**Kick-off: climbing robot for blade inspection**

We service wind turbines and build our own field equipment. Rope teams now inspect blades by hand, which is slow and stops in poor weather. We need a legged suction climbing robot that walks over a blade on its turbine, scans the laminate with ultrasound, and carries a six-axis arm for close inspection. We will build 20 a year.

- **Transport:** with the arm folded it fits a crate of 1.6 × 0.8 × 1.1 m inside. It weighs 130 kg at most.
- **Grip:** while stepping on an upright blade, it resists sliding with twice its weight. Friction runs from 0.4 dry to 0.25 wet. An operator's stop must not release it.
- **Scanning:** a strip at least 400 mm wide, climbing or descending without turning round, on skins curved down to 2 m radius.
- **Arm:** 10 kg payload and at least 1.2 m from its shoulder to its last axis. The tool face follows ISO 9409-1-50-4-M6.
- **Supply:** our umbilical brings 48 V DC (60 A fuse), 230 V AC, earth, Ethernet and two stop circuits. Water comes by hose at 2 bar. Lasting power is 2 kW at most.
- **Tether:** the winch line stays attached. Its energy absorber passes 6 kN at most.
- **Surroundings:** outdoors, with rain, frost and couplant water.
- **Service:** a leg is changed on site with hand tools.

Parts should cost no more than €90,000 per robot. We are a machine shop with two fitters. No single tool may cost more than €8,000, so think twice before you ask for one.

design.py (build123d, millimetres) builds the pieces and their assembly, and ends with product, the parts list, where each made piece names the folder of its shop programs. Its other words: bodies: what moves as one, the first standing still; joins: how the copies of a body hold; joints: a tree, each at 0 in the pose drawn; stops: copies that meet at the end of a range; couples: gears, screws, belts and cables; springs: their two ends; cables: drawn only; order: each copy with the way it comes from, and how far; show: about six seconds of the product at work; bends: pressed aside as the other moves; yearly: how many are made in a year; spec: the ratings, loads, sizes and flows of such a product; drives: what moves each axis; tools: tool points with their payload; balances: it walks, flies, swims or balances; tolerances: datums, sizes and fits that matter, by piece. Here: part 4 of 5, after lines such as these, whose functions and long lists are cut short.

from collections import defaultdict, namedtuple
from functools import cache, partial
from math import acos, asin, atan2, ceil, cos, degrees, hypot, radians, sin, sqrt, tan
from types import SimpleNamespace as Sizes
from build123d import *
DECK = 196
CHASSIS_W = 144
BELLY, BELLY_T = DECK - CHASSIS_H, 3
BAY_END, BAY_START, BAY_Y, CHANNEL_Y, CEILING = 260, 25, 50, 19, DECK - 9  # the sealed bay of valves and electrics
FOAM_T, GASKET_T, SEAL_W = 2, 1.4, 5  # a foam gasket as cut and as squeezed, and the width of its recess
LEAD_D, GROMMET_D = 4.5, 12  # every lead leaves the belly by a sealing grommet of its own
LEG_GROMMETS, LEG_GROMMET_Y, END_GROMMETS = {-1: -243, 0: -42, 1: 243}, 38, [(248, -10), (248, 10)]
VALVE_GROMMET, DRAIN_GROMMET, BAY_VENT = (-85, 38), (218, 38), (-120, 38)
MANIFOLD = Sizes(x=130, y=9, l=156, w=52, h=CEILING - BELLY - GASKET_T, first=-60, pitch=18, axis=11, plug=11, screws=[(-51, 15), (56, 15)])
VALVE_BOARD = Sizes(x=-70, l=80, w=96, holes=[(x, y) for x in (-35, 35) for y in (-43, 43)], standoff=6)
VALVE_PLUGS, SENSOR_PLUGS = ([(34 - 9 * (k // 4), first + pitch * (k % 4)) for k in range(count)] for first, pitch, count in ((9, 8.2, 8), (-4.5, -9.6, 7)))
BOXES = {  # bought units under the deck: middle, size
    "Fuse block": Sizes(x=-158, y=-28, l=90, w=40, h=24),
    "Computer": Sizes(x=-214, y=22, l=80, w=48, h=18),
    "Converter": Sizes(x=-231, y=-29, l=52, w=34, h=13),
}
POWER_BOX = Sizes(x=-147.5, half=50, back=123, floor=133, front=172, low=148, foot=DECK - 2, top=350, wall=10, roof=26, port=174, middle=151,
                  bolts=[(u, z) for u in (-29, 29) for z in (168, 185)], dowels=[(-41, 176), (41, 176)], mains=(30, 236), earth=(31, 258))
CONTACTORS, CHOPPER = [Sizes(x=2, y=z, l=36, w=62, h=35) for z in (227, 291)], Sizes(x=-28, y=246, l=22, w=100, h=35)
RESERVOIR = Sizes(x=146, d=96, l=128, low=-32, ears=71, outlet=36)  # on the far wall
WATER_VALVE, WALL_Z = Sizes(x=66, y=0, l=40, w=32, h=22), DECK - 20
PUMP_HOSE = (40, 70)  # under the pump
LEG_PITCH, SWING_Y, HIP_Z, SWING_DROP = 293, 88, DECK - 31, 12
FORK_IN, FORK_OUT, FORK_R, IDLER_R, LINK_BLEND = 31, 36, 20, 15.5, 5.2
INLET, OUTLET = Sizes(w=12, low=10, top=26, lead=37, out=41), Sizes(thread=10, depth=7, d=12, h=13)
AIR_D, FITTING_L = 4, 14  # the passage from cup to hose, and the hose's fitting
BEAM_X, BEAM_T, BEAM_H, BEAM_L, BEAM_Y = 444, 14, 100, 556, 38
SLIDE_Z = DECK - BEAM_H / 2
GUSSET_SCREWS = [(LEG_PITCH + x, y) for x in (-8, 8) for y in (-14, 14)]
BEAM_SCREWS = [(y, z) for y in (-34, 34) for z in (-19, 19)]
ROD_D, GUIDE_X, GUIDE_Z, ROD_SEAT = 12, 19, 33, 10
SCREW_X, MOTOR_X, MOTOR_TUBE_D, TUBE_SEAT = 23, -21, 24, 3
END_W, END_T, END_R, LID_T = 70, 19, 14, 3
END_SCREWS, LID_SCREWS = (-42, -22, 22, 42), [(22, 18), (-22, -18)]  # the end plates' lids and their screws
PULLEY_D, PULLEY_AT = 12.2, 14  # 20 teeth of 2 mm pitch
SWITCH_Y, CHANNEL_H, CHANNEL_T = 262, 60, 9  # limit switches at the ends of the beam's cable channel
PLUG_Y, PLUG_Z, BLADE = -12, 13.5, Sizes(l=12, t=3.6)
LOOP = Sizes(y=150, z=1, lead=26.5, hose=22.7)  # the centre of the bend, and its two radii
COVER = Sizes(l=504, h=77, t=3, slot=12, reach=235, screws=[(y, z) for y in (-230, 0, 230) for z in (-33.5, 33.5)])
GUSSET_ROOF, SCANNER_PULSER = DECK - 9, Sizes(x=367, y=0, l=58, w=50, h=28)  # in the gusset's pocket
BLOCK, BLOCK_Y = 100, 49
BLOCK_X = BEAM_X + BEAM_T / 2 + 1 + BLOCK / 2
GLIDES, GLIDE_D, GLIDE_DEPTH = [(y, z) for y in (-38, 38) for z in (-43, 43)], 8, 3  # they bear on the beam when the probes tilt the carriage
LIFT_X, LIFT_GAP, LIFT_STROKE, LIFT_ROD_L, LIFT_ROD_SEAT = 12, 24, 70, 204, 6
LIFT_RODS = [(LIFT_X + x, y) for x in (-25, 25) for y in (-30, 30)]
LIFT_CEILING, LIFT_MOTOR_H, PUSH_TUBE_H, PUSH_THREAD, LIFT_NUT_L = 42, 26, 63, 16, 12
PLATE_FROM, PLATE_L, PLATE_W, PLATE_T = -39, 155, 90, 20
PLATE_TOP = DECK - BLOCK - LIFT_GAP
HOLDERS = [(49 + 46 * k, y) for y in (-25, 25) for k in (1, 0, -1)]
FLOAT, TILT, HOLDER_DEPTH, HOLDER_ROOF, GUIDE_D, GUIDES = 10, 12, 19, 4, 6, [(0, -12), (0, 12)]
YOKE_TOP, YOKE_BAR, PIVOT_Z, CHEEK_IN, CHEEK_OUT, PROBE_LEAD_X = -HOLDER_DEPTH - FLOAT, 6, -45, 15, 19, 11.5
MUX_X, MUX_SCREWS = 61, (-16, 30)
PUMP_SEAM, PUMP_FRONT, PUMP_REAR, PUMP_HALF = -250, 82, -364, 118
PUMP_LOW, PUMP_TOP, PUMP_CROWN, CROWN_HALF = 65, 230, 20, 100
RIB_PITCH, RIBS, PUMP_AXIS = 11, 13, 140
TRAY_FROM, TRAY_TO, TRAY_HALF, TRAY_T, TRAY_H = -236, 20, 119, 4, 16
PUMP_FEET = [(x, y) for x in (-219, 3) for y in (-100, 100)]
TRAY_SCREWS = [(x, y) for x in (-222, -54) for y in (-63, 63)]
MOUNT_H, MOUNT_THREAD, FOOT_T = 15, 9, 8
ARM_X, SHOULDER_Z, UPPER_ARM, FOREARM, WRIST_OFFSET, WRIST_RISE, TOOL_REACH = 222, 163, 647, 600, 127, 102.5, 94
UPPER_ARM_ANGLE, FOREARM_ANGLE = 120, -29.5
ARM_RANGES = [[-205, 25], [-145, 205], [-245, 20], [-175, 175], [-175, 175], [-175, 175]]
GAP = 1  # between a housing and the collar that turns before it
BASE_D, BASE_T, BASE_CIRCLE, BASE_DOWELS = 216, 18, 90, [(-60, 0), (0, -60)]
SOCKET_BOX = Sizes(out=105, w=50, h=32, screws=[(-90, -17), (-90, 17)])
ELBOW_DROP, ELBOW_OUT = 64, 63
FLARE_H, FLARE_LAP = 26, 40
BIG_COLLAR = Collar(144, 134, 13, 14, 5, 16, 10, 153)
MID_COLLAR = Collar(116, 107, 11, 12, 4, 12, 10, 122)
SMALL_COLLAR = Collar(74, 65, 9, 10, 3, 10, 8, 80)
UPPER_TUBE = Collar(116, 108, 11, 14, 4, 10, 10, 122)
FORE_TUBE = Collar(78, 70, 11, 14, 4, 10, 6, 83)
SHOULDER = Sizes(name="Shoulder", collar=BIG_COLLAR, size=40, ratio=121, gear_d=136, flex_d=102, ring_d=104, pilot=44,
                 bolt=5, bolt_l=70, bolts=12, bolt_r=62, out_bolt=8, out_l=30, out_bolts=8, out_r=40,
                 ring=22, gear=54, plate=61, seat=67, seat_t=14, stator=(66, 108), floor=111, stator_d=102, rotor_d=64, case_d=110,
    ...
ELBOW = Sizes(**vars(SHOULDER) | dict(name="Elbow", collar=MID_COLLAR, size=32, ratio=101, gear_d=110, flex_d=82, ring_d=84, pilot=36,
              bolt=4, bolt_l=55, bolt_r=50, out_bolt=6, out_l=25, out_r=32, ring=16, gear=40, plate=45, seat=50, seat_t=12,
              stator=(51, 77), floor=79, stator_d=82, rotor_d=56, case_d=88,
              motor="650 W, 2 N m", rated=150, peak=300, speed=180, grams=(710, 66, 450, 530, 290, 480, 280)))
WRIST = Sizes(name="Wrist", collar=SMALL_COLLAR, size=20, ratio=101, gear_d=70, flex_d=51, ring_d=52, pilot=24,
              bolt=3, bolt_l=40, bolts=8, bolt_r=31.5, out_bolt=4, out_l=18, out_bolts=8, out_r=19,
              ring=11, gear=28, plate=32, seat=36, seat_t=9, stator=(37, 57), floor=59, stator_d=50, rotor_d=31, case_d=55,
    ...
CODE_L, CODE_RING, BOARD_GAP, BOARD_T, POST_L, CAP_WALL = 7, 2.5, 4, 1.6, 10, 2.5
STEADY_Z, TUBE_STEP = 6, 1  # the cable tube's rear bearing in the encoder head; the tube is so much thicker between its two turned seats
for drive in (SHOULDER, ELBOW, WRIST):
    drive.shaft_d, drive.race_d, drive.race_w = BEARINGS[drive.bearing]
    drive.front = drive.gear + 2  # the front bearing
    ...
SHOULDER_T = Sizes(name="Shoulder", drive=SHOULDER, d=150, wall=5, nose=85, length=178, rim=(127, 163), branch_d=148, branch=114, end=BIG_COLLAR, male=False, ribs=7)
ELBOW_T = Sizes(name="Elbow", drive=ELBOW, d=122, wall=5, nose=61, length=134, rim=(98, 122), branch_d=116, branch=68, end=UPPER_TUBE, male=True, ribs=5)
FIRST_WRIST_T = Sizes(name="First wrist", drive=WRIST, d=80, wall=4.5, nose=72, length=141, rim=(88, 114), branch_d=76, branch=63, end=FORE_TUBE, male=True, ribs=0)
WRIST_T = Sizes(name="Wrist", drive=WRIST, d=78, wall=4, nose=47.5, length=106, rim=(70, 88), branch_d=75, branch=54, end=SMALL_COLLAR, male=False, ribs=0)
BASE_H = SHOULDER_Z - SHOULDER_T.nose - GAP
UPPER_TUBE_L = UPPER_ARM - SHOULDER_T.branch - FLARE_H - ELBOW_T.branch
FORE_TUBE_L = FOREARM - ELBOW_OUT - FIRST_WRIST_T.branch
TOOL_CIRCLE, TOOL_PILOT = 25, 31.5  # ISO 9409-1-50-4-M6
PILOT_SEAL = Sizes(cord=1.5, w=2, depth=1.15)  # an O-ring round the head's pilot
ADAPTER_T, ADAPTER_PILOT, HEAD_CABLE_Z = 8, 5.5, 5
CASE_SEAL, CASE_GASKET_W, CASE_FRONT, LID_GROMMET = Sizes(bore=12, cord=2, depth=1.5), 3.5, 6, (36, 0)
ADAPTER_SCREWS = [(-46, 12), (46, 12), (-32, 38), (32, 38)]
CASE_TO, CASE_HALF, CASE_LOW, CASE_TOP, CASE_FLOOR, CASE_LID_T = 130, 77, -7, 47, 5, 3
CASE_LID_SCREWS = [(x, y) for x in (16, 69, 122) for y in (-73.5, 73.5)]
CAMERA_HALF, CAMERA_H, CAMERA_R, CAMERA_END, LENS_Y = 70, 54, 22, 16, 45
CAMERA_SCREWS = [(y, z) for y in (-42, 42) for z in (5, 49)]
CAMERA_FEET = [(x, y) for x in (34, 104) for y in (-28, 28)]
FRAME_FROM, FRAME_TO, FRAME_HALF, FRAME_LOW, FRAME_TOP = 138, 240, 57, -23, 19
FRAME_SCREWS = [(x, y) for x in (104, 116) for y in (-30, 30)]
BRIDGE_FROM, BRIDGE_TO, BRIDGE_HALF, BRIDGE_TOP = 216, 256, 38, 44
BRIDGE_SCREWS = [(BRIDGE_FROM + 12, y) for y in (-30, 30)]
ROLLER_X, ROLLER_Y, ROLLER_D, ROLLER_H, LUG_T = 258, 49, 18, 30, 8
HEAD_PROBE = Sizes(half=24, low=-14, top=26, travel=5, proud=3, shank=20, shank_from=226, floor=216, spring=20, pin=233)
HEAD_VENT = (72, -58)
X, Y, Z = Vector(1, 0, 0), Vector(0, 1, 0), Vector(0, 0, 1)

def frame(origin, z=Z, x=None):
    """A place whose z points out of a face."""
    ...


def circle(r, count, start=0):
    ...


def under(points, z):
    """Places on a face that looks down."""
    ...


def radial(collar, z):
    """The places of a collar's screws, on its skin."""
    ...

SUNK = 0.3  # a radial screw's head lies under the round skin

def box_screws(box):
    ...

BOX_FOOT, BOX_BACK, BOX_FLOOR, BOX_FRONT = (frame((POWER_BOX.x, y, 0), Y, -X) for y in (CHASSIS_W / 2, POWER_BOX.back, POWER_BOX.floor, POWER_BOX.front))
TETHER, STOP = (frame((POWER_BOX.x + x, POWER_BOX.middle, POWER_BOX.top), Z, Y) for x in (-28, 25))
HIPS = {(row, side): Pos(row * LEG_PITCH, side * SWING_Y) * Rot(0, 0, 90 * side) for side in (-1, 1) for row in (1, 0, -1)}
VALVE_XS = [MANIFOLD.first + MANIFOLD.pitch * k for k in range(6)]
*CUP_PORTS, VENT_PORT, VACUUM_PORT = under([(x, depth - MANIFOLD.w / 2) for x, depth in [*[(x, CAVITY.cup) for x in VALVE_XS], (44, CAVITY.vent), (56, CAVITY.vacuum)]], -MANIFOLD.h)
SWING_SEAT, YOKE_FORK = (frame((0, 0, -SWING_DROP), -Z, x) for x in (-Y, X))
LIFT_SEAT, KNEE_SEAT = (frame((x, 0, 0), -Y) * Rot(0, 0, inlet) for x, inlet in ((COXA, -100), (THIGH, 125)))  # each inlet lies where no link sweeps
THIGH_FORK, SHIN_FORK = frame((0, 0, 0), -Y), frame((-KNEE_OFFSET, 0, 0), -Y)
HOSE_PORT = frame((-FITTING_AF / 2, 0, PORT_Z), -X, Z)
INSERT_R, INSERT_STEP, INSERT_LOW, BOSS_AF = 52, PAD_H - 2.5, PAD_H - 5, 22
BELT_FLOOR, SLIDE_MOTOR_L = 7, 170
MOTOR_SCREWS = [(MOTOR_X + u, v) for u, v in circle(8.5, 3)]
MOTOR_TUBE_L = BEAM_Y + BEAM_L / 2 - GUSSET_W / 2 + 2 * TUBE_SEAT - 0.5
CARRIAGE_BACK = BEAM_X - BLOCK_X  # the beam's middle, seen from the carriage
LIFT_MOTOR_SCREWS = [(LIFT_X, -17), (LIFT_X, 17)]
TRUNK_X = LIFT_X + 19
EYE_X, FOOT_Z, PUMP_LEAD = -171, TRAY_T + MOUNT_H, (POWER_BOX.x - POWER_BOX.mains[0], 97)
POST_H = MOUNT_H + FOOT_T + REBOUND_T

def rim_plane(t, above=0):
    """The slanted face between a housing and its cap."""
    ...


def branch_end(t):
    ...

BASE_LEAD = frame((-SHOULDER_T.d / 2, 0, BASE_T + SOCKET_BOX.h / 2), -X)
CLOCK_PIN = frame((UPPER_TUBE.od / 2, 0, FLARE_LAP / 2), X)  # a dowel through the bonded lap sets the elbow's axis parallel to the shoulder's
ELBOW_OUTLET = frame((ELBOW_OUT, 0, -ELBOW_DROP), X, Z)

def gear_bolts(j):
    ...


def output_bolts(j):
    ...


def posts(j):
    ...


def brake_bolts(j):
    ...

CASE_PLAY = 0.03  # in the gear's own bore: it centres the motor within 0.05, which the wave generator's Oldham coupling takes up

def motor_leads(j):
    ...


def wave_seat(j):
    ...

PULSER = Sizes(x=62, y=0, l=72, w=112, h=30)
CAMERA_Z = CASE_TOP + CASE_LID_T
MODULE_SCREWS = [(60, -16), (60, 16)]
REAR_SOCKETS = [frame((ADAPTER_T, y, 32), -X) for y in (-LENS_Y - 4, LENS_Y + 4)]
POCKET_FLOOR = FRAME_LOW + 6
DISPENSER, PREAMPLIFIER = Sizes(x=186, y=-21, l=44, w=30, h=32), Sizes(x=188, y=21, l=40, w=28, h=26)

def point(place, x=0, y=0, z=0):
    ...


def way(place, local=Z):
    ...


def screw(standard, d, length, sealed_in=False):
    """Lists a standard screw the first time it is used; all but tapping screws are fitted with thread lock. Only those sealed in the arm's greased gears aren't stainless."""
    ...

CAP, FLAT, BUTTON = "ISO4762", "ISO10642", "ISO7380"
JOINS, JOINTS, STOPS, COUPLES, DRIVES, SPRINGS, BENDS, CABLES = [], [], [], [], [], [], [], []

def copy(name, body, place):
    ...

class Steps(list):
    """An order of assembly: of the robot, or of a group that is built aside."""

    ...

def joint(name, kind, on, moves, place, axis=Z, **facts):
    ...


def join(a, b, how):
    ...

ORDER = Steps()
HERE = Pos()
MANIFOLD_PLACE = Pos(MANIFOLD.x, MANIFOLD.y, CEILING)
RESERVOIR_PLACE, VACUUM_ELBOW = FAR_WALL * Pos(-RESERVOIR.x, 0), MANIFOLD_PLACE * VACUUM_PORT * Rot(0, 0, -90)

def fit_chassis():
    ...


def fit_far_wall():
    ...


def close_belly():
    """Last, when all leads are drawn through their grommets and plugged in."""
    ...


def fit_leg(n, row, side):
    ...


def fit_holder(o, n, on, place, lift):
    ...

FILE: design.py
def fit_scanner(name, turn, first):
    o, fixed, end = Steps(), "chassis", Rot(0, 0, turn)
    b = Sizes(**{part: f"{name} {part}" for part in ("carriage", "plate", "screw", "motor", "lift_screw")})
    beam, block = end * Pos(BEAM_X, BEAM_Y, SLIDE_Z), end * Pos(BLOCK_X, BLOCK_Y, SLIDE_Z)
    plate = end * Pos(BLOCK_X, BLOCK_Y, PLATE_TOP)
    far, near = beam * frame((0, BEAM_L / 2, 0), Y), beam * frame((0, -BEAM_L / 2, 0), -Y)
    along, floor = beam * frame((0, 0, 0), Y), beam * frame((BEAM_T / 2 - CHANNEL_T, 0, 0), X)
    slide, lift = f"{name} slide", f"{name} lift"
    o.fit("Gusset", fixed, end)
    o.fit("Scanner pulser", fixed, end * Pos(SCANNER_PULSER.x, SCANNER_PULSER.y, GUSSET_ROOF), -Z, 100)
    o.screws_up((CAP, 3, 8), fixed, end, box_screws(SCANNER_PULSER), GUSSET_ROOF - 3)
    o.fit("Beam", fixed, beam, X)
    o.screws((FLAT, 6, 16), fixed, floor * Pos(-BEAM_Y, 0), BEAM_SCREWS)
    for s in (-1, 1):
        switch = floor * Pos(s * SWITCH_Y, 0)
        o.fit("Limit switch", fixed, switch, Z, 10)
        o.screws((CAP, 3, 8), fixed, switch, [(0, 0)], 3.5)
    cover = floor * Pos(0, 0, CHANNEL_T - COVER.t)
    plug = o.fit("Carriage plug", b.carriage, block * frame((-BLOCK / 2, PLUG_Y, PLUG_Z), -X, -Y), -Z, 25)
    sheet = o.fit("Channel cover", fixed, cover, Z, 15)
    for edge in (0, 180):
        lip = o.wrap("Slot lip", fixed, cover * Pos(PLUG_Y, PLUG_Z, COVER.t / 2) * Rot(edge, 0, 0) * Pos(0, -COVER.slot / 2))
        join(lip, sheet, "glue")
        BENDS.append([lip, plug])
    o.several("Lid screw, thread lock", fixed, [cover * Pos(y, z, COVER.t) for y, z in COVER.screws], 12)

    c, ceiling = Steps(), block * Pos(LIFT_X, 0, LIFT_CEILING)
    carriage = c.fit("Carriage", b.carriage, block)
    seats = [[block * Pos(x, y, BLOCK / 2) for x, y in LIFT_RODS], [block * p for p in under(LIFT_RODS, -BLOCK / 2)]]
    seats += [[block * frame((CARRIAGE_BACK + GUIDE_X, s * BLOCK / 2, z), Y * s) for z in (-GUIDE_Z, GUIDE_Z)] for s in (-1, 1)]
    for places in seats:
        for bush in c.several("Shaft bush", b.carriage, places, 25):
            join(bush, carriage, "press")
    for glide in c.several("Glide", b.carriage, [block * frame((-BLOCK / 2, y, z), -X) for y, z in GLIDES], 10):
        join(glide, carriage, "press")
    lift_motor, lift_screw, lift_nut = c.put([copy("Lift motor", b.carriage, ceiling), copy("Lift screw", b.lift_screw, ceiling),
                                              copy("Lift nut", b.plate, plate * Pos(LIFT_X, 0, PUSH_TUBE_H))], block, -Z, 100)
    c.screws_up((CAP, 3, 30), b.carriage, block, LIFT_MOTOR_SCREWS, LIFT_CEILING - LIFT_MOTOR_H)
    join(plug, carriage, "glue")
    nut_place = block * frame((CARRIAGE_BACK + SCREW_X, BLOCK / 2 - 36, 0), Y)
    screw_copy, nut = c.put([copy("Ball screw", b.screw, along * Pos(SCREW_X, 0)), copy("Ball nut", b.carriage, nut_place)], block, Y, 400)
    c.fit(screw("ISO4026", 4, 6), b.carriage, block * frame((-BLOCK / 2, BLOCK / 2 - 18, 0), -X), Z, 10)

    p = Steps()
    probe_plate = p.fit("Probe plate", b.plate, plate)
    p.several("Lift rod", b.plate, [plate * Pos(x, y, -LIFT_ROD_SEAT) for x, y in LIFT_RODS], 15)
    p.screws_up((CAP, 5, 20), b.plate, plate, LIFT_RODS, 6.5 - PLATE_T)
    push = p.fit("Push tube", b.plate, plate * Pos(LIFT_X, 0), Z, 20)
    join(lift_nut, push, "glue")  # with the lift run out, when the seat stands below the carriage
    p.fit("Multiplexer", b.plate, plate * Pos(MUX_X, 0, -PLATE_T), -Z)
    p.screws_up((CAP, 3, 8), b.plate, plate * Pos(MUX_X, 0), [(x, 0) for x in MUX_SCREWS], -PLATE_T - 3)
    for k, (x, y) in enumerate(HOLDERS):
        fit_holder(p, first + k, b.plate, plate * Pos(x, y, 1 - PLATE_T), lift)
    c.group(f"{name} probes", p, block, -Z, 190)
    o.group(f"{name} carriage", c, beam, X, 60)

    for kind, x in (("Tie rod", -GUIDE_X), ("Guide shaft", GUIDE_X)):
        o.several(kind, fixed, [along * Pos(x, z) for z in (-GUIDE_Z, GUIDE_Z)], 600)
    o.fit("Motor tube", fixed, far * Pos(MOTOR_X, 0, TUBE_SEAT - MOTOR_TUBE_L - 0.25), Z, 20)
    # Both bearings are pressed on by their inner rings, and the end plates then slide over them.
    bearings, end_plates = [o.bearing("688", b.screw, fixed, place * Pos(SCREW_X, 0), Z) for place in (near, far)], []
    for place, kind, (inner, outer) in zip((near, far), ("Idle end plate", "Drive end plate"), bearings):
        e = Steps()
        end_plates.append(e.fit(kind, fixed, place))
        join(inner, screw_copy, "press")
        if place is far:
            join(outer, end_plates[-1], "glue")
            nose = far * Pos(MOTOR_X, 0, TUBE_SEAT)
            motor, shaft = e.put([copy("Slide motor", fixed, nose), copy("Slide motor shaft", b.motor, nose)], far, -Z, 30)
            e.screws((CAP, 2, 8), fixed, far, MOTOR_SCREWS, BELT_FLOOR)
        o.group(f"{name} {kind.lower()}", e, place, Z, SLIDE_MOTOR_L + 20)
        o.screws((CAP, 5, 25), fixed, place, [(0, y) for y in END_SCREWS], END_T - 6)
    small = o.fit("Motor pulley", b.motor, far * Pos(MOTOR_X, 0, PULLEY_AT), Z, 20)
    large = o.fit("Screw pulley", b.screw, far * Pos(SCREW_X, 0, PULLEY_AT), Z, 20)
    belt = o.wrap("Belt", fixed, far * Pos(0, 0, PULLEY_AT), "wound")
    join(small, shaft, "glue")
    join(large, screw_copy, "glue")
    for place in (near, far):
        o.fit("End lid", fixed, place * Pos(0, 0, END_T), Z, 10)
        o.several("Lid screw, thread lock", fixed, [place * Pos(x, y, END_T + LID_T) for x, y in LID_SCREWS], 12)
    ORDER.group(f"{name} scanner", o, HERE, Z, 30)
    ORDER.screws((CAP, 6, 20), fixed, end, GUSSET_SCREWS, DECK - 6.5)

    ends = [BEAM_Y - BLOCK_Y + s * (BEAM_L - BLOCK) / 2 for s in (-1, 1)]
    joint(slide, "slide", fixed, b.carriage, block, Y, range=ends)
    STOPS.extend({"joint": slide, "at": at, "between": [carriage, stop]} for at, stop in zip(ends, end_plates))
    STOPS.extend([{"joint": lift, "at": LIFT_GAP, "between": [carriage, probe_plate]}, {"joint": lift, "at": LIFT_GAP - LIFT_STROKE, "between": [lift_screw, lift_nut]}])
    joint(b.screw, "hinge", fixed, b.screw, along * Pos(SCREW_X, 0))
    joint(b.motor, "hinge", fixed, b.motor, nose)
    # The lift's screw is self-locking, and holds the plate without power.
    joint(lift, "slide", b.carriage, b.plate, plate * Pos(LIFT_X, 0), range=[LIFT_GAP - LIFT_STROKE, LIFT_GAP])
    joint(b.lift_screw, "hinge", b.carriage, b.lift_screw, ceiling)
    COUPLES.extend([{"follows": b.screw, "drive": slide, "ratio": -360 / 5, "between": [screw_copy, nut], "unit": True},
                    {"follows": b.motor, "drive": b.screw, "between": [small, large], "belt": belt},
                    {"follows": b.lift_screw, "drive": lift, "ratio": -360 / 2, "between": [lift_screw, lift_nut], "unit": True}])
    DRIVES.extend([{"joint": slide, "by": [motor, shaft], "rated": 150, "peak": 300, "speed": 150, "brake": True},
                   {"joint": lift, "by": [lift_motor, lift_screw], "rated": 100, "peak": 200, "speed": 20}])
    return Sizes(name=name, first=first, body=b, end=end, beam=beam, block=block, plate=plate)


def fit_pump():
    o, body, deck = ORDER, "chassis", Pos(0, 0, DECK)
    tray = Steps()
    tray.fit("Pump tray", body, deck)
    feet = lambda z: [deck * Pos(x, y, z) for x, y in PUMP_FEET]
    tray.several("Mount post", body, feet(TRAY_T))
    tray.screws_up((BUTTON, 6, 12), body, deck, PUMP_FEET)
    tray.several("Pump mount", body, feet(TRAY_T))
    o.group("tray", tray, HERE)
    o.screws((CAP, 8, 16), body, deck, TRAY_SCREWS, TRAY_T)
    shaft = deck * frame((PUMP_SEAM + 10, 0, PUMP_AXIS), X)
    parts = [copy("Pump housing", body, deck), copy("Pump cowl", body, deck), copy("Pump eye", body, deck * Pos(EYE_X, 0, PUMP_TOP + PUMP_CROWN - 1) * Rot(0, 0, 15)),
             copy("Pump motor and cylinder", body, shaft), copy("Pump rotor", "pump rotor", shaft)]
    o.put(parts, HERE, Z, 40)
    for name, z, travel in (("Rebound ring", FOOT_Z + FOOT_T, 18), ("Rebound washer", TRAY_T + POST_H, 13), ("Lock nut M6", TRAY_T + POST_H + 2, 10)):
        o.several(name, body, feet(z), travel)
    joint("pump", "hinge", body, "pump rotor", shaft)
    DRIVES.append({"joint": "pump", "by": parts[-2:], "rated": 5, "peak": 10, "speed": 8520})


def build_joint(n, t, place, collar, body, output, housing_is_parent):
    """One joint of the arm. collar: the mouth of the collar that takes its output flange."""
    o, j, rotor, out = Steps(), t.drive, f"arm rotor {n}", collar * Pos(0, 0, GAP)
    part = lambda name: f"{j.name} {name}"
    o.fit(f"{t.name} housing", body, place)

    m = Steps()
    case = m.fit(part("motor case"), body, place)
    stator = m.fit(part("stator"), body, place, -Z)
    rear_inner, _ = m.bearing(j.bearing, rotor, body, place * Pos(0, 0, j.floor), -Z)
    r = Steps()
    shaft = r.fit(part("motor shaft"), rotor, place)
    magnets = r.fit(part("rotor"), rotor, place, Z, 90)
    m.group(f"rotor {n}", r, place, -Z, 100)
    f = Steps()
    plate = f.fit(part("bearing plate"), body, place)
    front_inner, front_outer = f.bearing(j.bearing, rotor, body, place * Pos(0, 0, j.front), Z)
    m.group(f"bearing plate {n}", f, place, -Z, 40)
    wave = m.fit(part("wave generator"), rotor, place, -Z, 25)
    disc_place = place * Pos(0, 0, j.brake)
    brake, brake_disc = m.put([copy(f"{j.rear} brake", body, disc_place), copy(f"{j.rear} brake disc", rotor, disc_place)], place, Z, 30)
    motor_ring = m.fit(f"{j.rear} motor encoder ring", rotor, place * Pos(0, 0, j.code), Z, 10)
    o.group(f"motor {n}", m, place, -Z, j.board_z + 5)

    gear = o.put([copy(part("circular spline"), body, place), copy(part("output bearing outer ring"), body, place),
                  copy(part("flexspline"), output, out), copy(part("output bearing inner ring"), output, out)], place, -Z, j.gear + 5)
    o.screws_up((CAP, j.bolt, j.bolt_l, True), body, place, gear_bolts(j), j.bolt + 0.5)
    g = Steps()
    flange = g.fit(part("output flange"), output, out)
    pipe = g.fit(part("cable tube"), output, out, Z, 30)
    g.wrap(part("seal"), output, out * Pos(0, 0, 3.5))
    g.wrap(f"{j.rear} V-ring", output, out * Pos(0, 0, wave_seat(j)[0]))
    o.group(f"output {n}", g, place, -Z, j.board_z + 5)
    o.screws_up((CAP, j.out_bolt, j.out_l, True), output, out, output_bolts(j), -GAP - j.collar.depth)
    output_ring = o.fit(f"{j.rear} output encoder ring", output, out * Pos(0, 0, j.code + CODE_RING + 0.5), Z, 50)
    steady = place * Pos(0, 0, j.code + STEADY_Z)
    _, _, race = o.put([copy(f"{j.rear} encoder head", body, place * Pos(0, 0, j.code)), copy(f"{j.rear} encoder outer race", body, steady),
                        copy(f"{j.rear} encoder inner race", output, steady)], place, Z, 50)
    o.screws((CAP, j.brake_bolt, j.brake_bolt_l), body, place, brake_bolts(j), j.code + CODE_L)

    o.several(f"Standoff {j.board_z - j.brake}", body, [place * Pos(u, v, j.brake) for u, v in posts(j)], 70)
    o.fit(j.board, body, place * Pos(0, 0, j.board_z), Z, 50)
    o.several(f"Standoff {POST_L}", body, [place * Pos(u, v, j.board_top) for u, v in posts(j)], 40)
    k = Steps()
    cover = k.fit(f"{t.name} cap", body, place)
    join(k.fit(f"{t.name} gasket", body, place * rim_plane(t), -Z, 20), cover, "glue")
    o.group(f"cap {n}", k, place, Z, 50)
    o.screws((BUTTON, 3, 8), body, place, posts(j), j.board_top + POST_L + CAP_WALL)  # their heads are bedded in sealant, as rain stands in the cap's wells

    for a, b in ((stator, case), (magnets, shaft), (motor_ring, shaft), (output_ring, pipe), (race, pipe), (pipe, flange), (brake_disc, shaft), (front_outer, plate)):
        join(a, b, "glue")
    for a, b in ((rear_inner, shaft), (front_inner, shaft), (wave, shaft)):
        join(a, b, "press")
    name = f"arm {n}"
    # The forearm's weight pulls on joint 3 at rest. Without power the closed brake stops the wave generator, and the gear's teeth hold the forearm.
    held = {"holds_by": [gear[0], gear[2]]} if n == 3 else {}
    joint(name, "hinge", *((body, output) if housing_is_parent else (output, body)), place, range=ARM_RANGES[n - 1], **held)
    joint(rotor, "hinge", body, rotor, place)
    COUPLES.append({"follows": rotor, "drive": name, "ratio": -j.ratio if housing_is_parent else j.ratio, "between": [wave, gear[2]], "unit": True})
    DRIVES.append({"joint": name, "by": [stator, magnets], "rated": j.rated, "peak": j.peak, "speed": j.speed, "brake": True})
    ARM.append(Sizes(t=t, j=j, place=place, out=out, body=body, output=output))
    return o


def lock_collar(o, collar, band_name, body, mouth):
    """The radial screws of a collar, and the band over them."""
    for place in radial(collar, -collar.width / 2):
        o.fit(screw(FLAT, collar.screw, collar.length), body, mouth * place * Pos(0, 0, -SUNK), Z, collar.length + 2)
    o.wrap(band_name, body, mouth * Pos(0, 0, -collar.width))


def facing(place):
    """The same spot, looking the other way."""
    return place * Rot(180, 0, 0)


ARM = []
UPPER_WAY = Vector(cos(radians(UPPER_ARM_ANGLE)), 0, sin(radians(UPPER_ARM_ANGLE)))
FORE_WAY = Vector(cos(radians(FOREARM_ANGLE)), 0, sin(radians(FOREARM_ANGLE)))
BASE = Pos(ARM_X, 0, DECK)
AXIS_2 = Vector(ARM_X, SHOULDER_T.branch + GAP + SHOULDER_T.nose, DECK + SHOULDER_Z)
AXIS_3 = AXIS_2 + UPPER_WAY * UPPER_ARM
AXIS_4 = AXIS_3 - Y * (ELBOW_T.nose + GAP + ELBOW_DROP) + FORE_WAY * FOREARM
AXIS_5 = AXIS_4 + Y * WRIST_OFFSET
AXIS_6 = AXIS_5 + Z * WRIST_RISE
HEAD = Pos(AXIS_6 + X * TOOL_REACH)
ELBOW_PLACE = frame(AXIS_3 - Y * (ELBOW_T.nose + GAP), Y, FORE_WAY)


def fit_arm():
    o = ORDER
    j1 = frame(BASE.position + Z * (BASE_H + GAP), Z, Y)
    j2 = frame(AXIS_2 - Y * SHOULDER_T.nose, Y, UPPER_WAY)
    j3 = frame(AXIS_3 - Y * ELBOW_T.nose, Y, -UPPER_WAY)
    j4 = frame(AXIS_4 + Y * FIRST_WRIST_T.nose, -Y, -FORE_WAY)
    j5 = frame(AXIS_5 + Z * WRIST_T.nose, -Z, -Y)
    j6 = frame(AXIS_6 + X * WRIST_T.nose, -X, -Z)
    tool = frame(AXIS_6 + X * (WRIST_T.nose + GAP), -X, Z)

    b = Steps()
    base = b.fit("Arm base", "chassis", BASE)
    join(b.fit("Base lead seal", "chassis", BASE * BASE_LEAD * Pos(0, 0, -0.5), Z, 15), base, "press")
    box = b.fit("Socket box", "chassis", BASE * Pos(0, 0, BASE_T), -X)
    join(box, base, "glue")  # it is bedded in sealant, on the flange and against the barrel
    b.screws_up(("TAPPING", 3.9, 19), "chassis", BASE, SOCKET_BOX.screws, 8)
    join(b.fit("Panel socket", "chassis", BASE * frame((-SOCKET_BOX.out, 0, BASE_T + SOCKET_BOX.h / 2), -X)), box, "glue")
    o.group("arm base", b, HERE)
    o.screws((CAP, 8, 20), "chassis", BASE, circle(BASE_CIRCLE, 4, 45), BASE_T - 9)

    mouth = BASE * Pos(0, 0, BASE_H)
    o.group("joint 1", build_joint(1, SHOULDER_T, j1, mouth, "shoulder", "chassis", False), mouth, Z, 40)
    lock_collar(o, BIG_COLLAR, "Shoulder lip band", "chassis", mouth)
    mouth = j1 * branch_end(SHOULDER_T)
    o.group("joint 2", build_joint(2, SHOULDER_T, j2, mouth, "upper arm", "shoulder", False), mouth, Z, 40)
    lock_collar(o, BIG_COLLAR, "Shoulder lip band", "shoulder", mouth)

    mouth, u = j2 * branch_end(SHOULDER_T), Steps()
    foot = u.fit("Upper arm foot", "upper arm", mouth)
    join(foot, u.fit("Upper arm tube", "upper arm", mouth * Pos(0, 0, FLARE_H)), "glue")
    join(foot, u.fit("Dowel 4x8", "upper arm", mouth * Pos(0, 0, FLARE_H) * CLOCK_PIN * Pos(0, 0, -8.1), Z, 15), "press")
    o.group("upper arm", u, mouth, Z, 30)
    lock_collar(o, BIG_COLLAR, "Shoulder band", "upper arm", mouth)
    mouth = mouth * Pos(0, 0, FLARE_H + UPPER_TUBE_L)
    o.group("joint 3", build_joint(3, ELBOW_T, j3, ELBOW_PLACE, "upper arm", "forearm", True), mouth, Z, 30)
    lock_collar(o, UPPER_TUBE, "Elbow band", "upper arm", mouth)

    start, f = ELBOW_PLACE * ELBOW_OUTLET, Steps()
    f.fit("Elbow", "forearm", ELBOW_PLACE)
    f.fit("Forearm tube", "forearm", start, Z, 30)
    lock_collar(f, FORE_TUBE, "Forearm band", "forearm", facing(start))
    o.group("forearm", f, ELBOW_PLACE, -Z, 30)
    lock_collar(o, MID_COLLAR, "Elbow lip band", "forearm", ELBOW_PLACE)
    mouth, next_mouth = start * Pos(0, 0, FORE_TUBE_L), j5 * branch_end(WRIST_T)
    o.group("joint 4", build_joint(4, FIRST_WRIST_T, j4, next_mouth, "forearm", "wrist 1", True), mouth, Z, 30)
    lock_collar(o, FORE_TUBE, "Forearm band", "forearm", mouth)

    mouth, next_mouth = next_mouth, j6 * branch_end(WRIST_T)
    w = build_joint(5, WRIST_T, j5, next_mouth, "wrist 1", "wrist 2", True)
    w.group("joint 6", build_joint(6, WRIST_T, j6, tool, "wrist 2", "head", True), next_mouth, -Z, 30)
    lock_collar(w, SMALL_COLLAR, "Wrist lip band", "wrist 2", next_mouth)
    flange = w.fit("Tool flange", "head", tool, -Z, 30)
    lock_collar(w, SMALL_COLLAR, "Wrist lip band", "head", tool)
    o.group("wrist", w, mouth, -Z, 30)
    lock_collar(o, SMALL_COLLAR, "Wrist lip band", "wrist 1", mouth)
    join(o.fit("Dowel 6x16", "head", HEAD * frame((-8, 0, TOOL_CIRCLE), X), Z, 20), flange, "press")


def fit_head():
    o, h, body, face, lid = ORDER, Steps(), "head", HEAD * frame((0, 0, 0), X), HEAD * Pos(0, 0, CAMERA_Z)
    o.fit("Pilot seal", body, face * Pos(0, 0, PILOT_SEAL.cord / 2 - PILOT_SEAL.depth), Z, 10)
    o.fit("Head adapter", body, HEAD, X, 20)
    o.screws((FLAT, 6, 20), body, face, circle(TOOL_CIRCLE, 4, 45), ADAPTER_T)
    o.fit("Case seal", body, face * Pos(0, HEAD_CABLE_Z, ADAPTER_T + CASE_SEAL.cord / 2 - CASE_SEAL.depth), Z, 10)
    case = h.fit("Head case", body, HEAD)
    join(h.fit("Cable bush", body, HEAD * frame((ADAPTER_T, 0, HEAD_CABLE_Z), X), -Z, 15), case, "press")
    join(h.fit("Probe lead seal", body, HEAD * frame((CASE_TO, 0, HEAD_CABLE_Z), X), Z, 15), case, "press")
    h.fit("Head vent", body, HEAD * under([HEAD_VENT], CASE_LOW)[0], Z, 15)
    floor = CASE_LOW + CASE_FLOOR
    h.fit("Pulser", body, HEAD * Pos(PULSER.x, PULSER.y, floor))
    h.screws((CAP, 3, 8), body, HEAD, box_screws(PULSER), floor + 3)

    c = Steps()
    sheet = c.fit("Case lid", body, HEAD * Pos(0, 0, CASE_TOP))
    join(c.fit("Case gasket", body, HEAD * Pos(0, 0, CASE_TOP - FOAM_T), -Z, 10), sheet, "glue")
    c.fit("Grommet", body, HEAD * Pos(*LID_GROMMET, CASE_TOP), Z, 10)
    c.fit("Camera shell", body, lid)
    c.screws_up(("TAPPING", 2.9, 9.5), body, HEAD, CAMERA_FEET, CASE_TOP)
    c.fit("Camera module", body, lid, X, 80)
    c.screws_up((CAP, 3, 8), body, HEAD, MODULE_SCREWS, CASE_TOP)
    for name, x, s in (("Camera back", ADAPTER_T + CAMERA_END - 3, -1), ("Camera front", CASE_TO - CAMERA_END + 3, 1)):
        cover = c.fit(name, body, lid, X * s, 30)
        c.several(screw("TAPPING", 2.9, 9.5), body, [lid * frame((x, y, z), X * s) for y, z in CAMERA_SCREWS], 25)
        for place in REAR_SOCKETS if s < 0 else ():
            join(c.fit("Camera socket", body, lid * place, Z, 20), cover, "glue")
    h.group("camera", c, HEAD)
    h.screws((BUTTON, 3, 8), body, lid, CASE_LID_SCREWS)

    probe_frame = h.fit("Probe frame", body, HEAD, -Z)
    h.screws_up((CAP, 4, 12), body, HEAD, FRAME_SCREWS, FRAME_LOW + 9)
    for name, box in (("Couplant dispenser", DISPENSER), ("Preamplifier", PREAMPLIFIER)):
        h.fit(name, body, HEAD * Pos(box.x, box.y, POCKET_FLOOR))
        h.screws((CAP, 3, 8), body, HEAD, box_screws(box), POCKET_FLOOR + 3)
    bridge = h.fit("Probe bridge", body, HEAD, X)
    h.screws((CAP, 4, 12), body, HEAD, BRIDGE_SCREWS, FRAME_TOP + 4)
    p, seat_floor = HEAD_PROBE, HEAD * frame((HEAD_PROBE.floor, 0, HEAD_CABLE_Z), X)
    spring, probe = h.fit("Probe spring", body, seat_floor, Z, 55), h.fit("Head probe", "head probe", HEAD, X, 45)
    pin = h.fit("Dowel 4x20", body, HEAD * Pos(p.pin, 0, FRAME_LOW), -Z, 25)
    join(pin, probe_frame, "press")
    joint("head float", "slide", body, "head probe", seat_floor, -Z, range=[0, p.travel])
    STOPS.extend([{"joint": "head float", "at": 0, "between": [probe, pin]}, {"joint": "head float", "at": p.travel, "between": [probe, bridge]}])
    SPRINGS.append({"copy": spring, "from": [body, point(seat_floor)], "to": ["head probe", point(seat_floor, 0, 0, p.spring)]})
    for k, s in enumerate((-1, 1), 1):
        lug = HEAD * Pos(ROLLER_X, s * ROLLER_Y, FRAME_LOW + LUG_T)
        h.fit("Roller", f"roller {k}", lug * Pos(0, 0, 0.2), Z, 40)
        h.fit("Roller pin", body, lug, Z, 45)
        joint(f"roller {k}", "hinge", body, f"roller {k}", lug)
    o.group("head", h, HEAD, X, 30)
    for y, z in ADAPTER_SCREWS:
        o.append({"put": [copy(screw(CAP, 5, 16), body, HEAD * frame((0, y, z), -X))], "path": [[-32, 0, 0], [0, 0, 150]]})


fit_chassis()
LEGS = [fit_leg(n, row, side) for n, (row, side) in enumerate(HIPS, 1)]
SCANNERS = [fit_scanner("front", 0, 1), fit_scanner("rear", 180, 7)]
fit_pump()
fit_arm()
fit_head()
fit_far_wall()
close_belly()

# ================================================================ cables and hoses
# 48 V, 10 A on average and 50 A at peak, fused with 60 A at the tower: umbilical socket, two contactors in series, fuse block. The brake chopper
#   hangs on the drives' side of the contacts, and takes the 100 J of a stopping arm at 54 V, below the boards' 57 V diodes.
#   Legs: one lead each (0.5 mm2, fuse 7.5 A), from drive to drive through their hollow shafts. Each drive has its driver, brake and encoder inside, 2.5 A at peak.
#   Scanners: one lead to the slide motor, whose driver also reads the two limit switches; one to the pulser, and from there to lift motor and multiplexer.
#   Arm: two 6 mm2 cores on a 40 A fuse run from board to board as far as joint 3. A 10 A fuse on that board guards the two 1 mm2 cores to wrist and head.
#   The cores are threaded bare, and end in ring lugs or screw terminals.
#   Each drive board feeds its own motor (4 mm2, 25 A lasting and 50 A at peak; in the wrist 0.5 mm2, 3 A and 8 A) and brake, and reads its own encoder head.
# 24 V, 4 A: converter, fed ahead of the contactors through a 5 A fuse, then the computer and the valve board.
#   The valve board switches six cup valves, the water valve and the drain pump, and reads six pressure sensors and the reservoir's level switch.
#   In the head the pulser makes 24 V for camera, fan, dispenser and preamplifier.
# 230 V, 6 A: umbilical socket, gland, pump, switched at the tower behind a 10 A breaker and a 30 mA trip. Pump and power box each have an earth wire.
# CAN: three lines from the computer, each with 120 ohms at both ends: the arm; legs and scanners; the valve board. The first two go by the fuse block's
#   terminals. Every leg's and scanner's lead has one pair out and one back, so the line has no branches.
# Ethernet: umbilical socket to the computer, and from there to each scanner's pulser, to the socket on the arm's base, and by one unbroken pair to the head.
# Stop: each contactor's coil is fed from the 5 A fuse, and hangs on one contact of the operator's button, through the umbilical, and one of the robot's.
#   Their mirror contacts report to the computer. The second coil's 48 V also goes to the arm's boards as RUN: without it their gates lose their supply,
#   so the motors are off and the brakes close, whatever the software does.
#   The slow drives of legs and scanners feed nothing back, and their brakes close as the bus falls. Pump and valves stay on.
# Vacuum: cup, hollow ball, 4 mm hose, filter, valve, gallery, 9 mm hose, reservoir, pump. Each valve's non-return keeps its cup down when another one leaks.
# Water, 2 bar, all outside the bay: the valve on the far wall, a hose to each carriage, the distributor, a tube to each wedge. The head carries its own couplant.
def via(body, place, x, y, z, heading):
    return [body, point(place, x, y, z), way(place, Vector(heading).normalized())]


def on(body, place, *corners):
    return [(body, Vector(point(place, *corner))) for corner in corners]


def fixed(*corners):
    return on("chassis", HERE, *corners)


def laid(d, corners):
    """A run from corner to corner, with bends of three diameters' radius where there is room."""
    corners = corners[:1] + [b for a, b in zip(corners, corners[1:]) if (b[1] - a[1]).length > 0.01]
    legs = [b - a for (_, a), (_, b) in zip(corners, corners[1:])]
    reach = [0, *[(3 * d + 0.5) * tan(radians(a.get_angle(b)) / 2) for a, b in zip(legs, legs[1:])], 0]
    room = [1, *[min(1, 0.98 * leg.length / (a + b + 0.01)) for leg, a, b in zip(legs, reach, reach[1:])], 1]
    reach = [r * min(before, after) for r, before, after in zip(reach, room, room[1:])]
    run = []
    for k, leg in enumerate(legs):
        for (body, corner), along in ((corners[k], reach[k]), (corners[k + 1], -reach[k + 1])):
            spot = corner + leg.normalized() * along
            if not run or (spot - Vector(run[-1][1])).length > 1.5 or k == len(legs) - 1 and along == 0:
                run.append(via(body, HERE, *spot, leg))
    return run


def cable(d, *points, finish="black rubber"):
    CABLES.append({"d": d, "finish": finish, "through": list(points)})


def lay(d, corners, *points, finish="black rubber"):
    cable(d, *laid(d, corners), *points, finish=finish)


HOSE, WATER = "#e07878 rubber", "#3f8f8e rubber"
LOW, HIGH, OUTSIDE, HOSE_Z = BELLY + 4, BELLY + 10, BELLY - 21, BELLY - 33  # two layers of wiring in the bay, and two under the belly
FUSES, COMPUTER, CONVERTER = (BOXES[name] for name in ("Fuse block", "Computer", "Converter"))
FUSE_FRONT, FUSE_SIDE, COMPUTER_FRONT = FUSES.x + FUSES.l / 2, FUSES.y + FUSES.w / 2, COMPUTER.x + COMPUTER.l / 2


def forward(lane, z):
    """Through the bay's channel in a lane, and past the manifold under its valves or its sensors."""
    m = MANIFOLD
    aside = m.y + m.w / 2 + 2 + lane * 0.65 if lane > 0 else m.y - m.w / 2 - 4 + lane * 1.6
    return [(-BAY_START - 20, lane, z), (BAY_START + 3, lane, z), (m.x - m.l / 2 - 5, aside, z), (m.x + m.l / 2 + 6, aside, z)]


def from_fuses(lane, z):
    y = FUSE_SIDE - 4 + min(lane, 0) * 1.6
    return [(FUSE_FRONT, y, HIGH), (FUSE_FRONT + 12, y, HIGH), *forward(lane, z)]


def out_of_bay(x, y):
    """From the fuse block to a grommet, and down through it."""
    if x > 0:
        inside = from_fuses({-LEG_GROMMET_Y: -16, LEG_GROMMET_Y: 15}.get(y, 5.5 if y > 0 else -11), HIGH - 1)
    elif y < FUSE_SIDE:
        inside = [(FUSES.x + FUSES.l / 2 * (1 if x > FUSES.x else -1), min(y, FUSE_SIDE - 6), HIGH)]
    else:
        start = FUSES.x + (30 if x > FUSES.x else -20 - y / 2)
        inside = [(start, FUSE_SIDE, HIGH), (start, min(y, 22), HIGH)]
    return [*inside, (x, y, HIGH), (x, y, OUTSIDE)]


def wire_power_box():
    b, (first, second) = POWER_BOX, CONTACTORS
    box, wall, side = partial(on, "chassis", BOX_FLOOR), b.half - b.wall, first.x + first.l / 2
    port = lambda u, dz, w: box((u, b.port + dz, w), (u, b.port + dz, FUSE_SIDE - b.floor))
    lay(5.5, box((wall, 303, 20), (side, 303, 20)))
    lay(5.5, box((side, 277, 30), (wall - 4, 277, 30), (wall - 4, 241, 30), (side, 241, 30)))
    lay(5.5, box((2, first.y - first.w / 2, 20)) + port(2, 2, 20))
    lay(5.5, box((wall, 294, 24), (side + 5, 294, 24), (side + 5, b.port - 4, 24)) + port(3, -4, 24))
    lay(5, box((CHOPPER.x, CHOPPER.y - CHOPPER.w / 2, 20), (CHOPPER.x, b.port + 2, 20)) + port(-5, 2, 20))
    lay(3, box((wall, 290, 8), (side + 3, 290, 8), (side + 3, b.port - 7, 12)) + port(-3, -7, 12))  # the converter's feed
    lay(3, box((wall, 296, 12), (side + 8, 296, 12), (side + 8, b.port + 1, 12), (8, b.port + 1, 12), (8, b.port + 1, 30 - b.floor)) + fixed((COMPUTER_FRONT, 30, b.port + 1)))
    button = b.x - STOP.position.X
    lay(3, box((wall, 306, 27), (side + 8, 310, 37), (button, 318, 37), (button, 318, 26.5)))
    lay(3, box((button, 315, 18), (button, 303, 18), (second.x - second.l / 2, 303, 18)))
    lay(2, box((second.x - 8, 270, second.h), (second.x - 8, 264, 37), (-7.2, b.port + 14, 37), (-7.2, b.port - 3, 30)) + port(-7.2, -3, 30))  # coils, mirror contacts and RUN
    lay(6, box((wall, 284, 19), (b.mains[0] + 1, 272, 19), (*b.mains, 19), (*b.mains, PUMP_LEAD[1] - b.floor)) + fixed((*PUMP_LEAD, DECK + PUMP_LOW + 3)))
    lay(2.5, box((wall, 286, 10), (b.earth[0], 284, 2), (b.earth[0], b.earth[1] + 14, 2)), finish="#9ab520 rubber")

def wire_chassis():
    m, r, board, plug = MANIFOLD, RESERVOIR, VALVE_BOARD.x + VALVE_BOARD.l / 2, CEILING - VALVE_BOARD.standoff - BOARD_T - 11
    back, high = CONVERTER.x + CONVERTER.l / 2, CEILING - 7
    lay(3, fixed((FUSES.x - FUSES.l / 2 + 6, FUSE_SIDE, high), (back + 4, FUSE_SIDE + 3, high), (back - 8, FUSE_SIDE + 1, high), (back - 14, CONVERTER.y + CONVERTER.w / 2, high)))
    lay(3, fixed((CONVERTER.x, CONVERTER.y + CONVERTER.w / 2, high), (CONVERTER.x, COMPUTER.y - COMPUTER.w / 2, high)))
    lay(5, fixed((COMPUTER_FRONT, 12, high), (COMPUTER_FRONT + 17, 12, high), (COMPUTER_FRONT + 17, FUSE_SIDE, high)))  # CAN, the scanners' Ethernet and the stop circuit
    lay(4, fixed((COMPUTER_FRONT, 20, high - 7), (COMPUTER_FRONT + 14, 20, high - 7), (FUSE_FRONT - 12, 6, LOW + 1), (VALVE_BOARD.x - 14, 0, LOW + 1), (VALVE_BOARD.x, 0, plug)))
    for k, x in enumerate(VALVE_XS):
        for d, lane, y, z, (u, v) in ((3, 3 * k - 16.5, m.y - m.w / 2 - 17 + 3 * k, HIGH, VALVE_PLUGS[k]), (1.5, 16 - 2 * k, m.y + m.w / 2 + 9.5 - 1.6 * k, CEILING - 4.2, SENSOR_PLUGS[k])):
            lay(d, fixed((m.x + x, y, z), (m.x - m.l / 2 - 3, y, z), (BAY_START + 2, lane, plug + d + 1), (-BAY_START, lane, plug + d + 1), (VALVE_BOARD.x + u, -v, plug)))
    valve, wall, bottom = -WATER_VALVE.x, CHASSIS_W / 2 + WATER_VALVE.h / 2, WALL_Z - WATER_VALVE.w / 2
    lay(LEAD_D, fixed((board - 15, -31, HIGH), (VALVE_GROMMET[0], -10, HIGH), (*VALVE_GROMMET, HIGH), (*VALVE_GROMMET, OUTSIDE), (valve - 9, wall, OUTSIDE), (valve - 9, wall, bottom)))
    axis, pump = WALL_Z + r.low, r.d + 8
    lay(LEAD_D, fixed((board - 22, -40, LOW), (board - 34, -10, LOW), *forward(4, LOW)[:-1], (*DRAIN_GROMMET, HIGH), (*DRAIN_GROMMET, OUTSIDE - 5))
        + on("chassis", RESERVOIR_PLACE, (-14, r.low - 44, 8), (-14, r.low - 56, r.d / 2), (-14, r.low - 44, pump), (-14, r.low - 18, pump)))
    lay(12, on("chassis", VACUUM_ELBOW, (12, 0, 12.5)) + fixed((VACUUM_ELBOW.position.X, CHASSIS_W / 2 + 4, axis)), finish=HOSE)
    cable(12, via("chassis", RESERVOIR_PLACE, r.outlet, r.low + r.d / 2, r.d / 2 + 2, Y), via("chassis", HERE, *PUMP_HOSE, DECK + PUMP_LOW + 4, Z), finish=HOSE)


def wire_leg(leg, valve):
    b, s, x = leg.body, leg.side, leg.row * LEG_PITCH
    plug, clear = FORK_IN + OUTLET.h - 4, FORK_OUT + 5
    inlet = lambda body, place: on(body, place, (INLET.lead, 0, clear), (INLET.lead, 0, INLET.top))
    swing, grommet = leg.hip * SWING_SEAT, (LEG_GROMMETS[leg.row], s * LEG_GROMMET_Y)
    across = (grommet[0] - x) * s < 0  # then the lead first crosses under the bracket's tongue
    way_out = (fixed(*out_of_bay(*grommet)) + on("chassis", swing, (INLET.lead, 50, HIP_Z - SWING_DROP - OUTSIDE), (INLET.lead, 28, clear)) if across
               else fixed(*out_of_bay(*grommet)[:-1], (*grommet, HIP_Z - SWING_DROP - clear)))
    lay(LEAD_D, way_out + inlet("chassis", swing))
    lay(LEAD_D, on(b.hip, leg.hip * YOKE_FORK, (OUTLET.d / 2, 0, plug), (22, 0, plug), (46, clear, plug)) + inlet(b.hip, leg.hip * LIFT_SEAT))
    lay(LEAD_D, on(b.thigh, leg.thigh * THIGH_FORK, (5, 3, plug)) + inlet(b.thigh, leg.thigh * KNEE_SEAT))

    # One turn of hose under the hip pays out the 150 mm that the stretched leg asks. The hose hangs below all joints.
    port = MANIFOLD_PLACE * CUP_PORTS[valve]
    u, v, toward = port.position.X, port.position.Y, 1 if leg.row > 0 else -1
    lane, turn = v + s * (19 if leg.row else 26), 27
    coil = [via("chassis" if k < 3 else b.hip, leg.hip * Pos(-6, -turn) * Rot(0, 0, -90 * k), 0, turn, -62 - 2 * k, X) for k in range(5)]
    approach = [(-48, 0, HOSE_Z - HIP_Z - 6)] if s < 0 else [(-18, 0, -62), (-9, 0, -62)]  # the far lanes lie close to their hips, so those hoses slope straight into the turn
    lay(6, on("chassis", port, (0, 0, 16)) + fixed((u, v, HOSE_Z), (u + 30 * toward, lane, HOSE_Z), (x, lane, HOSE_Z)) + on("chassis", leg.hip, *approach),
        *coil, via(b.shin, leg.ankle * HOSE_PORT, 0, 0, FITTING_L, -Z), finish=HOSE)


def wire_scanner(s):
    b, sign, p = s.body, round(way(s.end, X)[0]), SCANNER_PULSER
    end, block = partial(on, "chassis", s.end), partial(on, b.carriage, s.block)
    run, motor_x, motor_rear = BEAM_X + BEAM_T / 2 - (CHANNEL_T + COVER.t) / 2, BEAM_X + MOTOR_X, BEAM_Y + BEAM_L / 2 + TUBE_SEAT - SLIDE_MOTOR_L
    (x, motor_y), (_, pulser_y) = END_GROMMETS
    lay(LEAD_D, fixed(*out_of_bay(sign * x, sign * motor_y)) + end((motor_x - 45, motor_y, OUTSIDE), (motor_x, motor_y, SLIDE_Z), (motor_x, motor_rear, SLIDE_Z)))
    lay(LEAD_D, fixed(*out_of_bay(sign * x, sign * pulser_y)) + end((p.x - 65, pulser_y, OUTSIDE), (p.x - 45, pulser_y, BELLY + 8), (p.x - p.l / 2, pulser_y, BELLY + 8)))
    for k in (-1, 1):  # the limit switches' leads lie along the channel's lower edge
        edge, switch = SLIDE_Z - CHANNEL_H / 2 + 1.1, BEAM_Y + k * (SWITCH_Y - 8)
        lay(2, end((motor_x + k, motor_rear, SLIDE_Z - 4), (motor_x + k, 2 * k, SLIDE_Z - 4), (run, 2 * k, SLIDE_Z - 8), (run, 14 * k, edge), (run, switch - 3.1 * k, edge), (run, switch - 3.1 * k, SLIDE_Z - 7), (run, switch, SLIDE_Z - 4)))

    # Lead and water hose roll in one loop behind the channel's cover, and hang in one coil round the lift's screw.
    def loop(d, r, corners, finish="black rubber"):
        centre = s.end * Pos(run, LOOP.y, SLIDE_Z + LOOP.z)
        lay(d, corners + end((run, 45, SLIDE_Z + LOOP.z - r)) + on("chassis", centre, (0, 0, -r)), via("chassis", centre, 0, r, 0, Z), via("chassis", centre, 0, 0, r, -Y),
            via(b.carriage, s.block, run - BLOCK_X, PLUG_Y + 3, LOOP.z + r, -Y), finish=finish)

    loop(LEAD_D, LOOP.lead, end((p.x + 12, -6, GUSSET_ROOF - p.h), (p.x + 12, -6, SLIDE_Z - 2), (run, -6, SLIDE_Z - 2)))
    outlet, wall = 5 * sign + 4 - WATER_VALVE.x, CHASSIS_W / 2 + WATER_VALVE.h / 2
    loop(3, LOOP.hose, fixed((outlet, wall, WALL_Z - WATER_VALVE.w / 2), (outlet, wall, OUTSIDE + 6), (outlet, -18 * sign, OUTSIDE + 6))
         + end((p.x, -18, OUTSIDE + 6), (motor_x + 6, -3, SLIDE_Z + 5), (run, -3, SLIDE_Z + 5)), WATER)
    lay(4, block((8 - BLOCK / 2, PLUG_Y, PLUG_Z + 2), (LIFT_X - 17, PLUG_Y, PLUG_Z + 2)))
    coil = lambda start, turns: [via(b.carriage if k < 4 else b.plate, s.block * Pos(LIFT_X, 0) * Rot(0, 0, start + 90 * k), 17, 0, -6 - 5.5 * k, (0, 1, -0.2)) for k in turns]
    cable(3, via(b.carriage, s.block, LIFT_X + 10, -14, LIFT_CEILING - LIFT_MOTOR_H, -Z), *coil(0, range(8)), via(b.plate, s.plate, TRUNK_X, 0, 2, -Z), via(b.plate, s.plate, TRUNK_X, 0, -PLATE_T, -Z))
    lay(3, block((8 - BLOCK / 2, PLUG_Y, PLUG_Z - 2.5), (LIFT_X - 15, PLUG_Y, PLUG_Z - 2.5), (LIFT_X - 15, PLUG_Y, 1)), *coil(180, range(1, 6)),
        via(b.plate, s.plate, TRUNK_X, 3.2, 12, -Z), via(b.plate, s.plate, TRUNK_X, 3.2, -PLATE_T, -Z), finish=WATER)
    for k, (x, y) in enumerate(HOLDERS):
        holder, inward = s.plate * Pos(x, y, 1 - PLATE_T), -y / abs(y)
        for u, finish in ((PROBE_LEAD_X, "black rubber"), (-PROBE_LEAD_X, WATER)):  # a probe's lead and its water tube
            mux = min(max(x + u, MUX_X - 33 + u / 6), MUX_X + 33 + u / 6)
            lay(1.5, on(f"probe {s.first + k}", holder, (u, 0, PIVOT_Z + 4)) + on(f"yoke {s.first + k}", holder, (u, 0, -HOLDER_DEPTH - 3))
                + on(b.plate, holder, (u, 15 * inward, -HOLDER_DEPTH - 3)) + on(b.plate, s.plate, (mux, -3 * inward, -PLATE_T - 21), (mux, -3 * inward, -PLATE_T - 15)), finish=finish)


# The arm's loom: plus, minus, the lead with CAN and RUN, and the Ethernet pair; each with its diameter and its place in a cable tube
THICK_LOOM = [(4.6, 3, -2.5), (4.6, 3, 2.5), (3, -1.2, -2), (3, -1.2, 2)]
THIN_LOOM = [(2, 2.1, -1.1), (2, 2.1, 1.1), (3, -0.5, -1.6), (3, -0.5, 1.6)]


def over_board(a):
    return a.j.board_top + (6 if a.j is WRIST else 7.5)


def in_tube(a, strand):
    """The corner at which a strand leaves the cable tube over the board."""
    return on(a.body, a.out, (*strand[1:], over_board(a)))


def in_branch(a, strand):
    """Over the board's edge, past the motor, and toward the branch."""
    (d, up, aside), j = strand, a.j
    r = (max(j.board_d, j.case_d) + a.t.d - 2 * a.t.wall) / 4
    spread = -aside * (3 if up < 0 else 1)
    return on(a.body, a.place, (sqrt(r * r - spread**2), spread, over_board(a)), (r, -aside, max(a.t.nose + up, j.seat + j.seat_t + d / 2 + 0.2)))


def on_terminal(k, a, by_tube):
    """Where strand k ends on a board, on the side of its tube or of its branch. The Ethernet pair only passes round the studs."""
    j = a.j
    if k > 1:
        spots_on_board = [j.plugs.signal[not by_tube]] if k == 2 else [] if by_tube or j is WRIST else [(28, -16)]
    elif j is WRIST or j is ELBOW and by_tube:
        u, v = j.plugs.bus[not by_tube] if j is WRIST else j.plugs.fused
        spots_on_board = [(u, v + 3.5 * (k - 0.5))]
    else:
        spots_on_board = [j.terminals[(3 if by_tube else 5) + k]]
    return on(a.body, a.place, *[(u, v, over_board(a)) for u, v in spots_on_board])


def round_board(a, d, start, level, plug):
    """From under the board out to its edge at a level, and round it to a plug on top."""
    u, v, _ = Vector(*plug).normalized() * (a.j.board_d / 2 + d / 2 + 2)
    lay(d, on(a.body, a.place, *start, (u, v, level), (u, v, over_board(a)), (*plug, over_board(a))))


def wire_arm():
    a1, a2, a3, a4, a5, a6 = ARM
    for a in ARM:
        j = a.j
        for (u, v), terminal in zip(motor_leads(j), j.terminals):
            if j is WRIST:
                lay(j.lead, on(a.body, a.place, (u, v, j.stator[1]), (u, v, j.brake + 4), (*terminal, j.board_z - 4), (*terminal, j.board_z)))
            else:
                round_board(a, j.lead, [(u, v, j.stator[1]), (u, v, j.brake + 5)], j.board_z - 8, terminal)
        for plug, z in ((j.plugs.brake, j.brake + 4), (j.plugs.encoder, j.code + 2)):
            u, v, _ = Vector(*plug).normalized() * j.brake_d / 2
            round_board(a, 1.5, [(u, v, z)], z, plug)

    head, rear = partial(on, "head", HEAD), PULSER.x - PULSER.l / 2
    for k, (thick, thin, lane) in enumerate(zip(THICK_LOOM, THIN_LOOM, (-5.5, -0.5, -9.5, -13))):
        stop = partial(on_terminal, k)
        start = from_fuses(lane, LOW - 1) if k < 3 else [(COMPUTER_FRONT, 4, CEILING - 14), (COMPUTER_FRONT + 14, 4, CEILING - 14), (FUSE_FRONT - 10, -3, LOW - 1), *forward(lane, LOW - 1)]
        riser, outlet = point(a1.out, *thick[1:])[:2], point(a6.out, *thin[1:], -25)
        runs = [(thick, fixed(*start[:-1], (riser[0], start[-1][1], LOW - 1), (*riser, LOW + 3)) + in_tube(a1, thick) + stop(a1, True)),
                (thick, stop(a1, False) + in_branch(a1, thick) + in_tube(a2, thick) + stop(a2, True)),
                (thick, stop(a2, False) + in_branch(a2, thick) + in_branch(a3, thick)[::-1] + stop(a3, False)),
                (thin, stop(a3, True) + in_tube(a3, thin) + on("forearm", a3.out, (*thin[1:], -GAP - ELBOW_DROP)) + in_branch(a4, thin)[::-1] + stop(a4, False)),
                *[(thin, stop(a, True) + in_tube(a, thin) + in_branch(then, thin)[::-1] + stop(then, False)) for a, then in ((a4, a5), (a5, a6))],
                (thin, stop(a6, True) + in_tube(a6, thin) + [("head", Vector(outlet))] + head(*[(x, outlet[1] - HEAD.position.Y, outlet[2] - HEAD.position.Z + HEAD_CABLE_Z - 0.5) for x in (-6, rear)]))]
        for (d, *_), corners in runs if k < 3 else [(thin, sum((corners for _, corners in runs), []))]:
            lay(d, corners)

    level = BASE_T + SOCKET_BOX.h / 2
    lay(3, on("chassis", BASE, (12 - SOCKET_BOX.out, 0, level), (-7, 0, level), (-7, 0, HIGH - DECK))
        + fixed(*forward(12, LOW - 1)[::-1], (FUSE_FRONT - 10, 26, LOW + 2), (COMPUTER_FRONT + 14, 38, CEILING - 14), (COMPUTER_FRONT, 38, CEILING - 14)))
    in_head = lambda x, y, z, heading: via("head", HEAD, x, y, z, heading)
    front, top = PULSER.x + PULSER.l / 2, CASE_LOW + CASE_FLOOR + PULSER.h
    cable(LEAD_D, in_head(*LID_GROMMET, top, Z), in_head(*LID_GROMMET, CAMERA_Z + 2, Z), in_head(50, 0, CAMERA_Z + 16, X))
    for box, s in ((DISPENSER, -1), (PREAMPLIFIER, 1)):
        cable(3, in_head(box.x + 6, box.y - s * box.w / 2, HEAD_CABLE_Z, (1, -s, 0)), in_head(BRIDGE_FROM - 6, 2 * s, HEAD_CABLE_Z, X),
              via("head probe", HEAD, HEAD_PROBE.floor + HEAD_PROBE.spring, 2 * s, HEAD_CABLE_Z, X), finish=WATER if box is DISPENSER else "black rubber")
        cable(3, in_head(front, 2 * s, HEAD_CABLE_Z, X), in_head(FRAME_FROM + 10, 2 * s, HEAD_CABLE_Z, X), in_head(box.x - box.l / 2, box.y - s * 8, HEAD_CABLE_Z, (1, s, 0)))
        cable(3, in_head(ADAPTER_T + 12, s * (LENS_Y + 4), CAMERA_Z + 32, X), in_head(50, s * LENS_Y, CAMERA_Z + 28, X))


wire_power_box()
wire_chassis()
for leg, valve in zip(LEGS, (5, 3, 1, 4, 2, 0)):
    wire_leg(leg, valve)
for scanner in SCANNERS:
    wire_scanner(scanner)
wire_arm()


def step(legs, **joints):
    return {f"{name.replace('_', ' ')} {n}": value * (LEGS[n - 1].side if name == "hip_swing" else 1) for n in legs for name, value in joints.items()}


def arm_pose(*angles):
    return {f"arm {n}": angle for n, angle in enumerate(angles, 1)}


TRIPOD_A, TRIPOD_B = (1, 3, 5), (2, 4, 6)
SHOW = [
    {"move": {"front lift": 22, "rear lift": 22, **step(TRIPOD_A, hip_lift=25, knee=-15)}, "seconds": 0.6},
    {"move": {**step(TRIPOD_A, hip_swing=-18), **step(TRIPOD_B, hip_swing=18)}, "seconds": 0.6},
    {"move": step(TRIPOD_A, hip_lift=0, knee=0), "seconds": 0.4},
    {"move": step(TRIPOD_B, hip_lift=25, knee=-15), "seconds": 0.4},
    {"move": step(TRIPOD_A + TRIPOD_B, hip_swing=0), "seconds": 0.6},
    {"move": {"front lift": 0, "rear lift": 0, "front slide": -220, "rear slide": -220, **step(TRIPOD_B, hip_lift=0, knee=0), **arm_pose(-25, 45, -45, 20, 20, 30)}, "seconds": 1.2},
    {"move": {"front slide": 200, "rear slide": 200, "pump": 1440, **arm_pose(20, 70, -65, -70, -10, -30)}, "seconds": 1.8},
    {"move": {"front slide": 0, "rear slide": 0, **arm_pose(0, 0, 0, 0, 0, 0)}, "seconds": 1.4},
]


# The cups work at 0.75 to 0.85 bar below ambient: a foot lifts only while the other five sensors read 0.75 or more.
FLOWS = [{"of": "air", "bar": 0.85, "bore": 3.5, "in": point(leg.pad, 0, 0, INSERT_LOW + 2), "out": point(leg.ankle * HOSE_PORT, 0, 0, FITTING_L - 3)} for leg in LEGS[:1]]


def register(seat_at, r, z, size):
    """A piece that seats on a face, and is centred by a diameter."""
    return {"general": "ISO 2768-mK", "datums": [[0, r - 2, seat_at], [0, r, z]], "features": [{"at": [0, r, z], "size": size}]}


TOLERANCES = {f"{t.name} housing": register(t.drive.seat, t.drive.gear_d / 2, t.drive.gear, "H7") for t in (SHOULDER_T, ELBOW_T, FIRST_WRIST_T, WRIST_T)}
for j in (SHOULDER, ELBOW, WRIST):
    TOLERANCES[f"{j.name} bearing plate"] = register(j.plate, (j.gear_d - CASE_PLAY) / 2, j.plate - 2, "h6")
    TOLERANCES[f"{j.name} motor case"] = register(j.seat, (j.gear_d - CASE_PLAY) / 2, j.seat - 2, "h6")
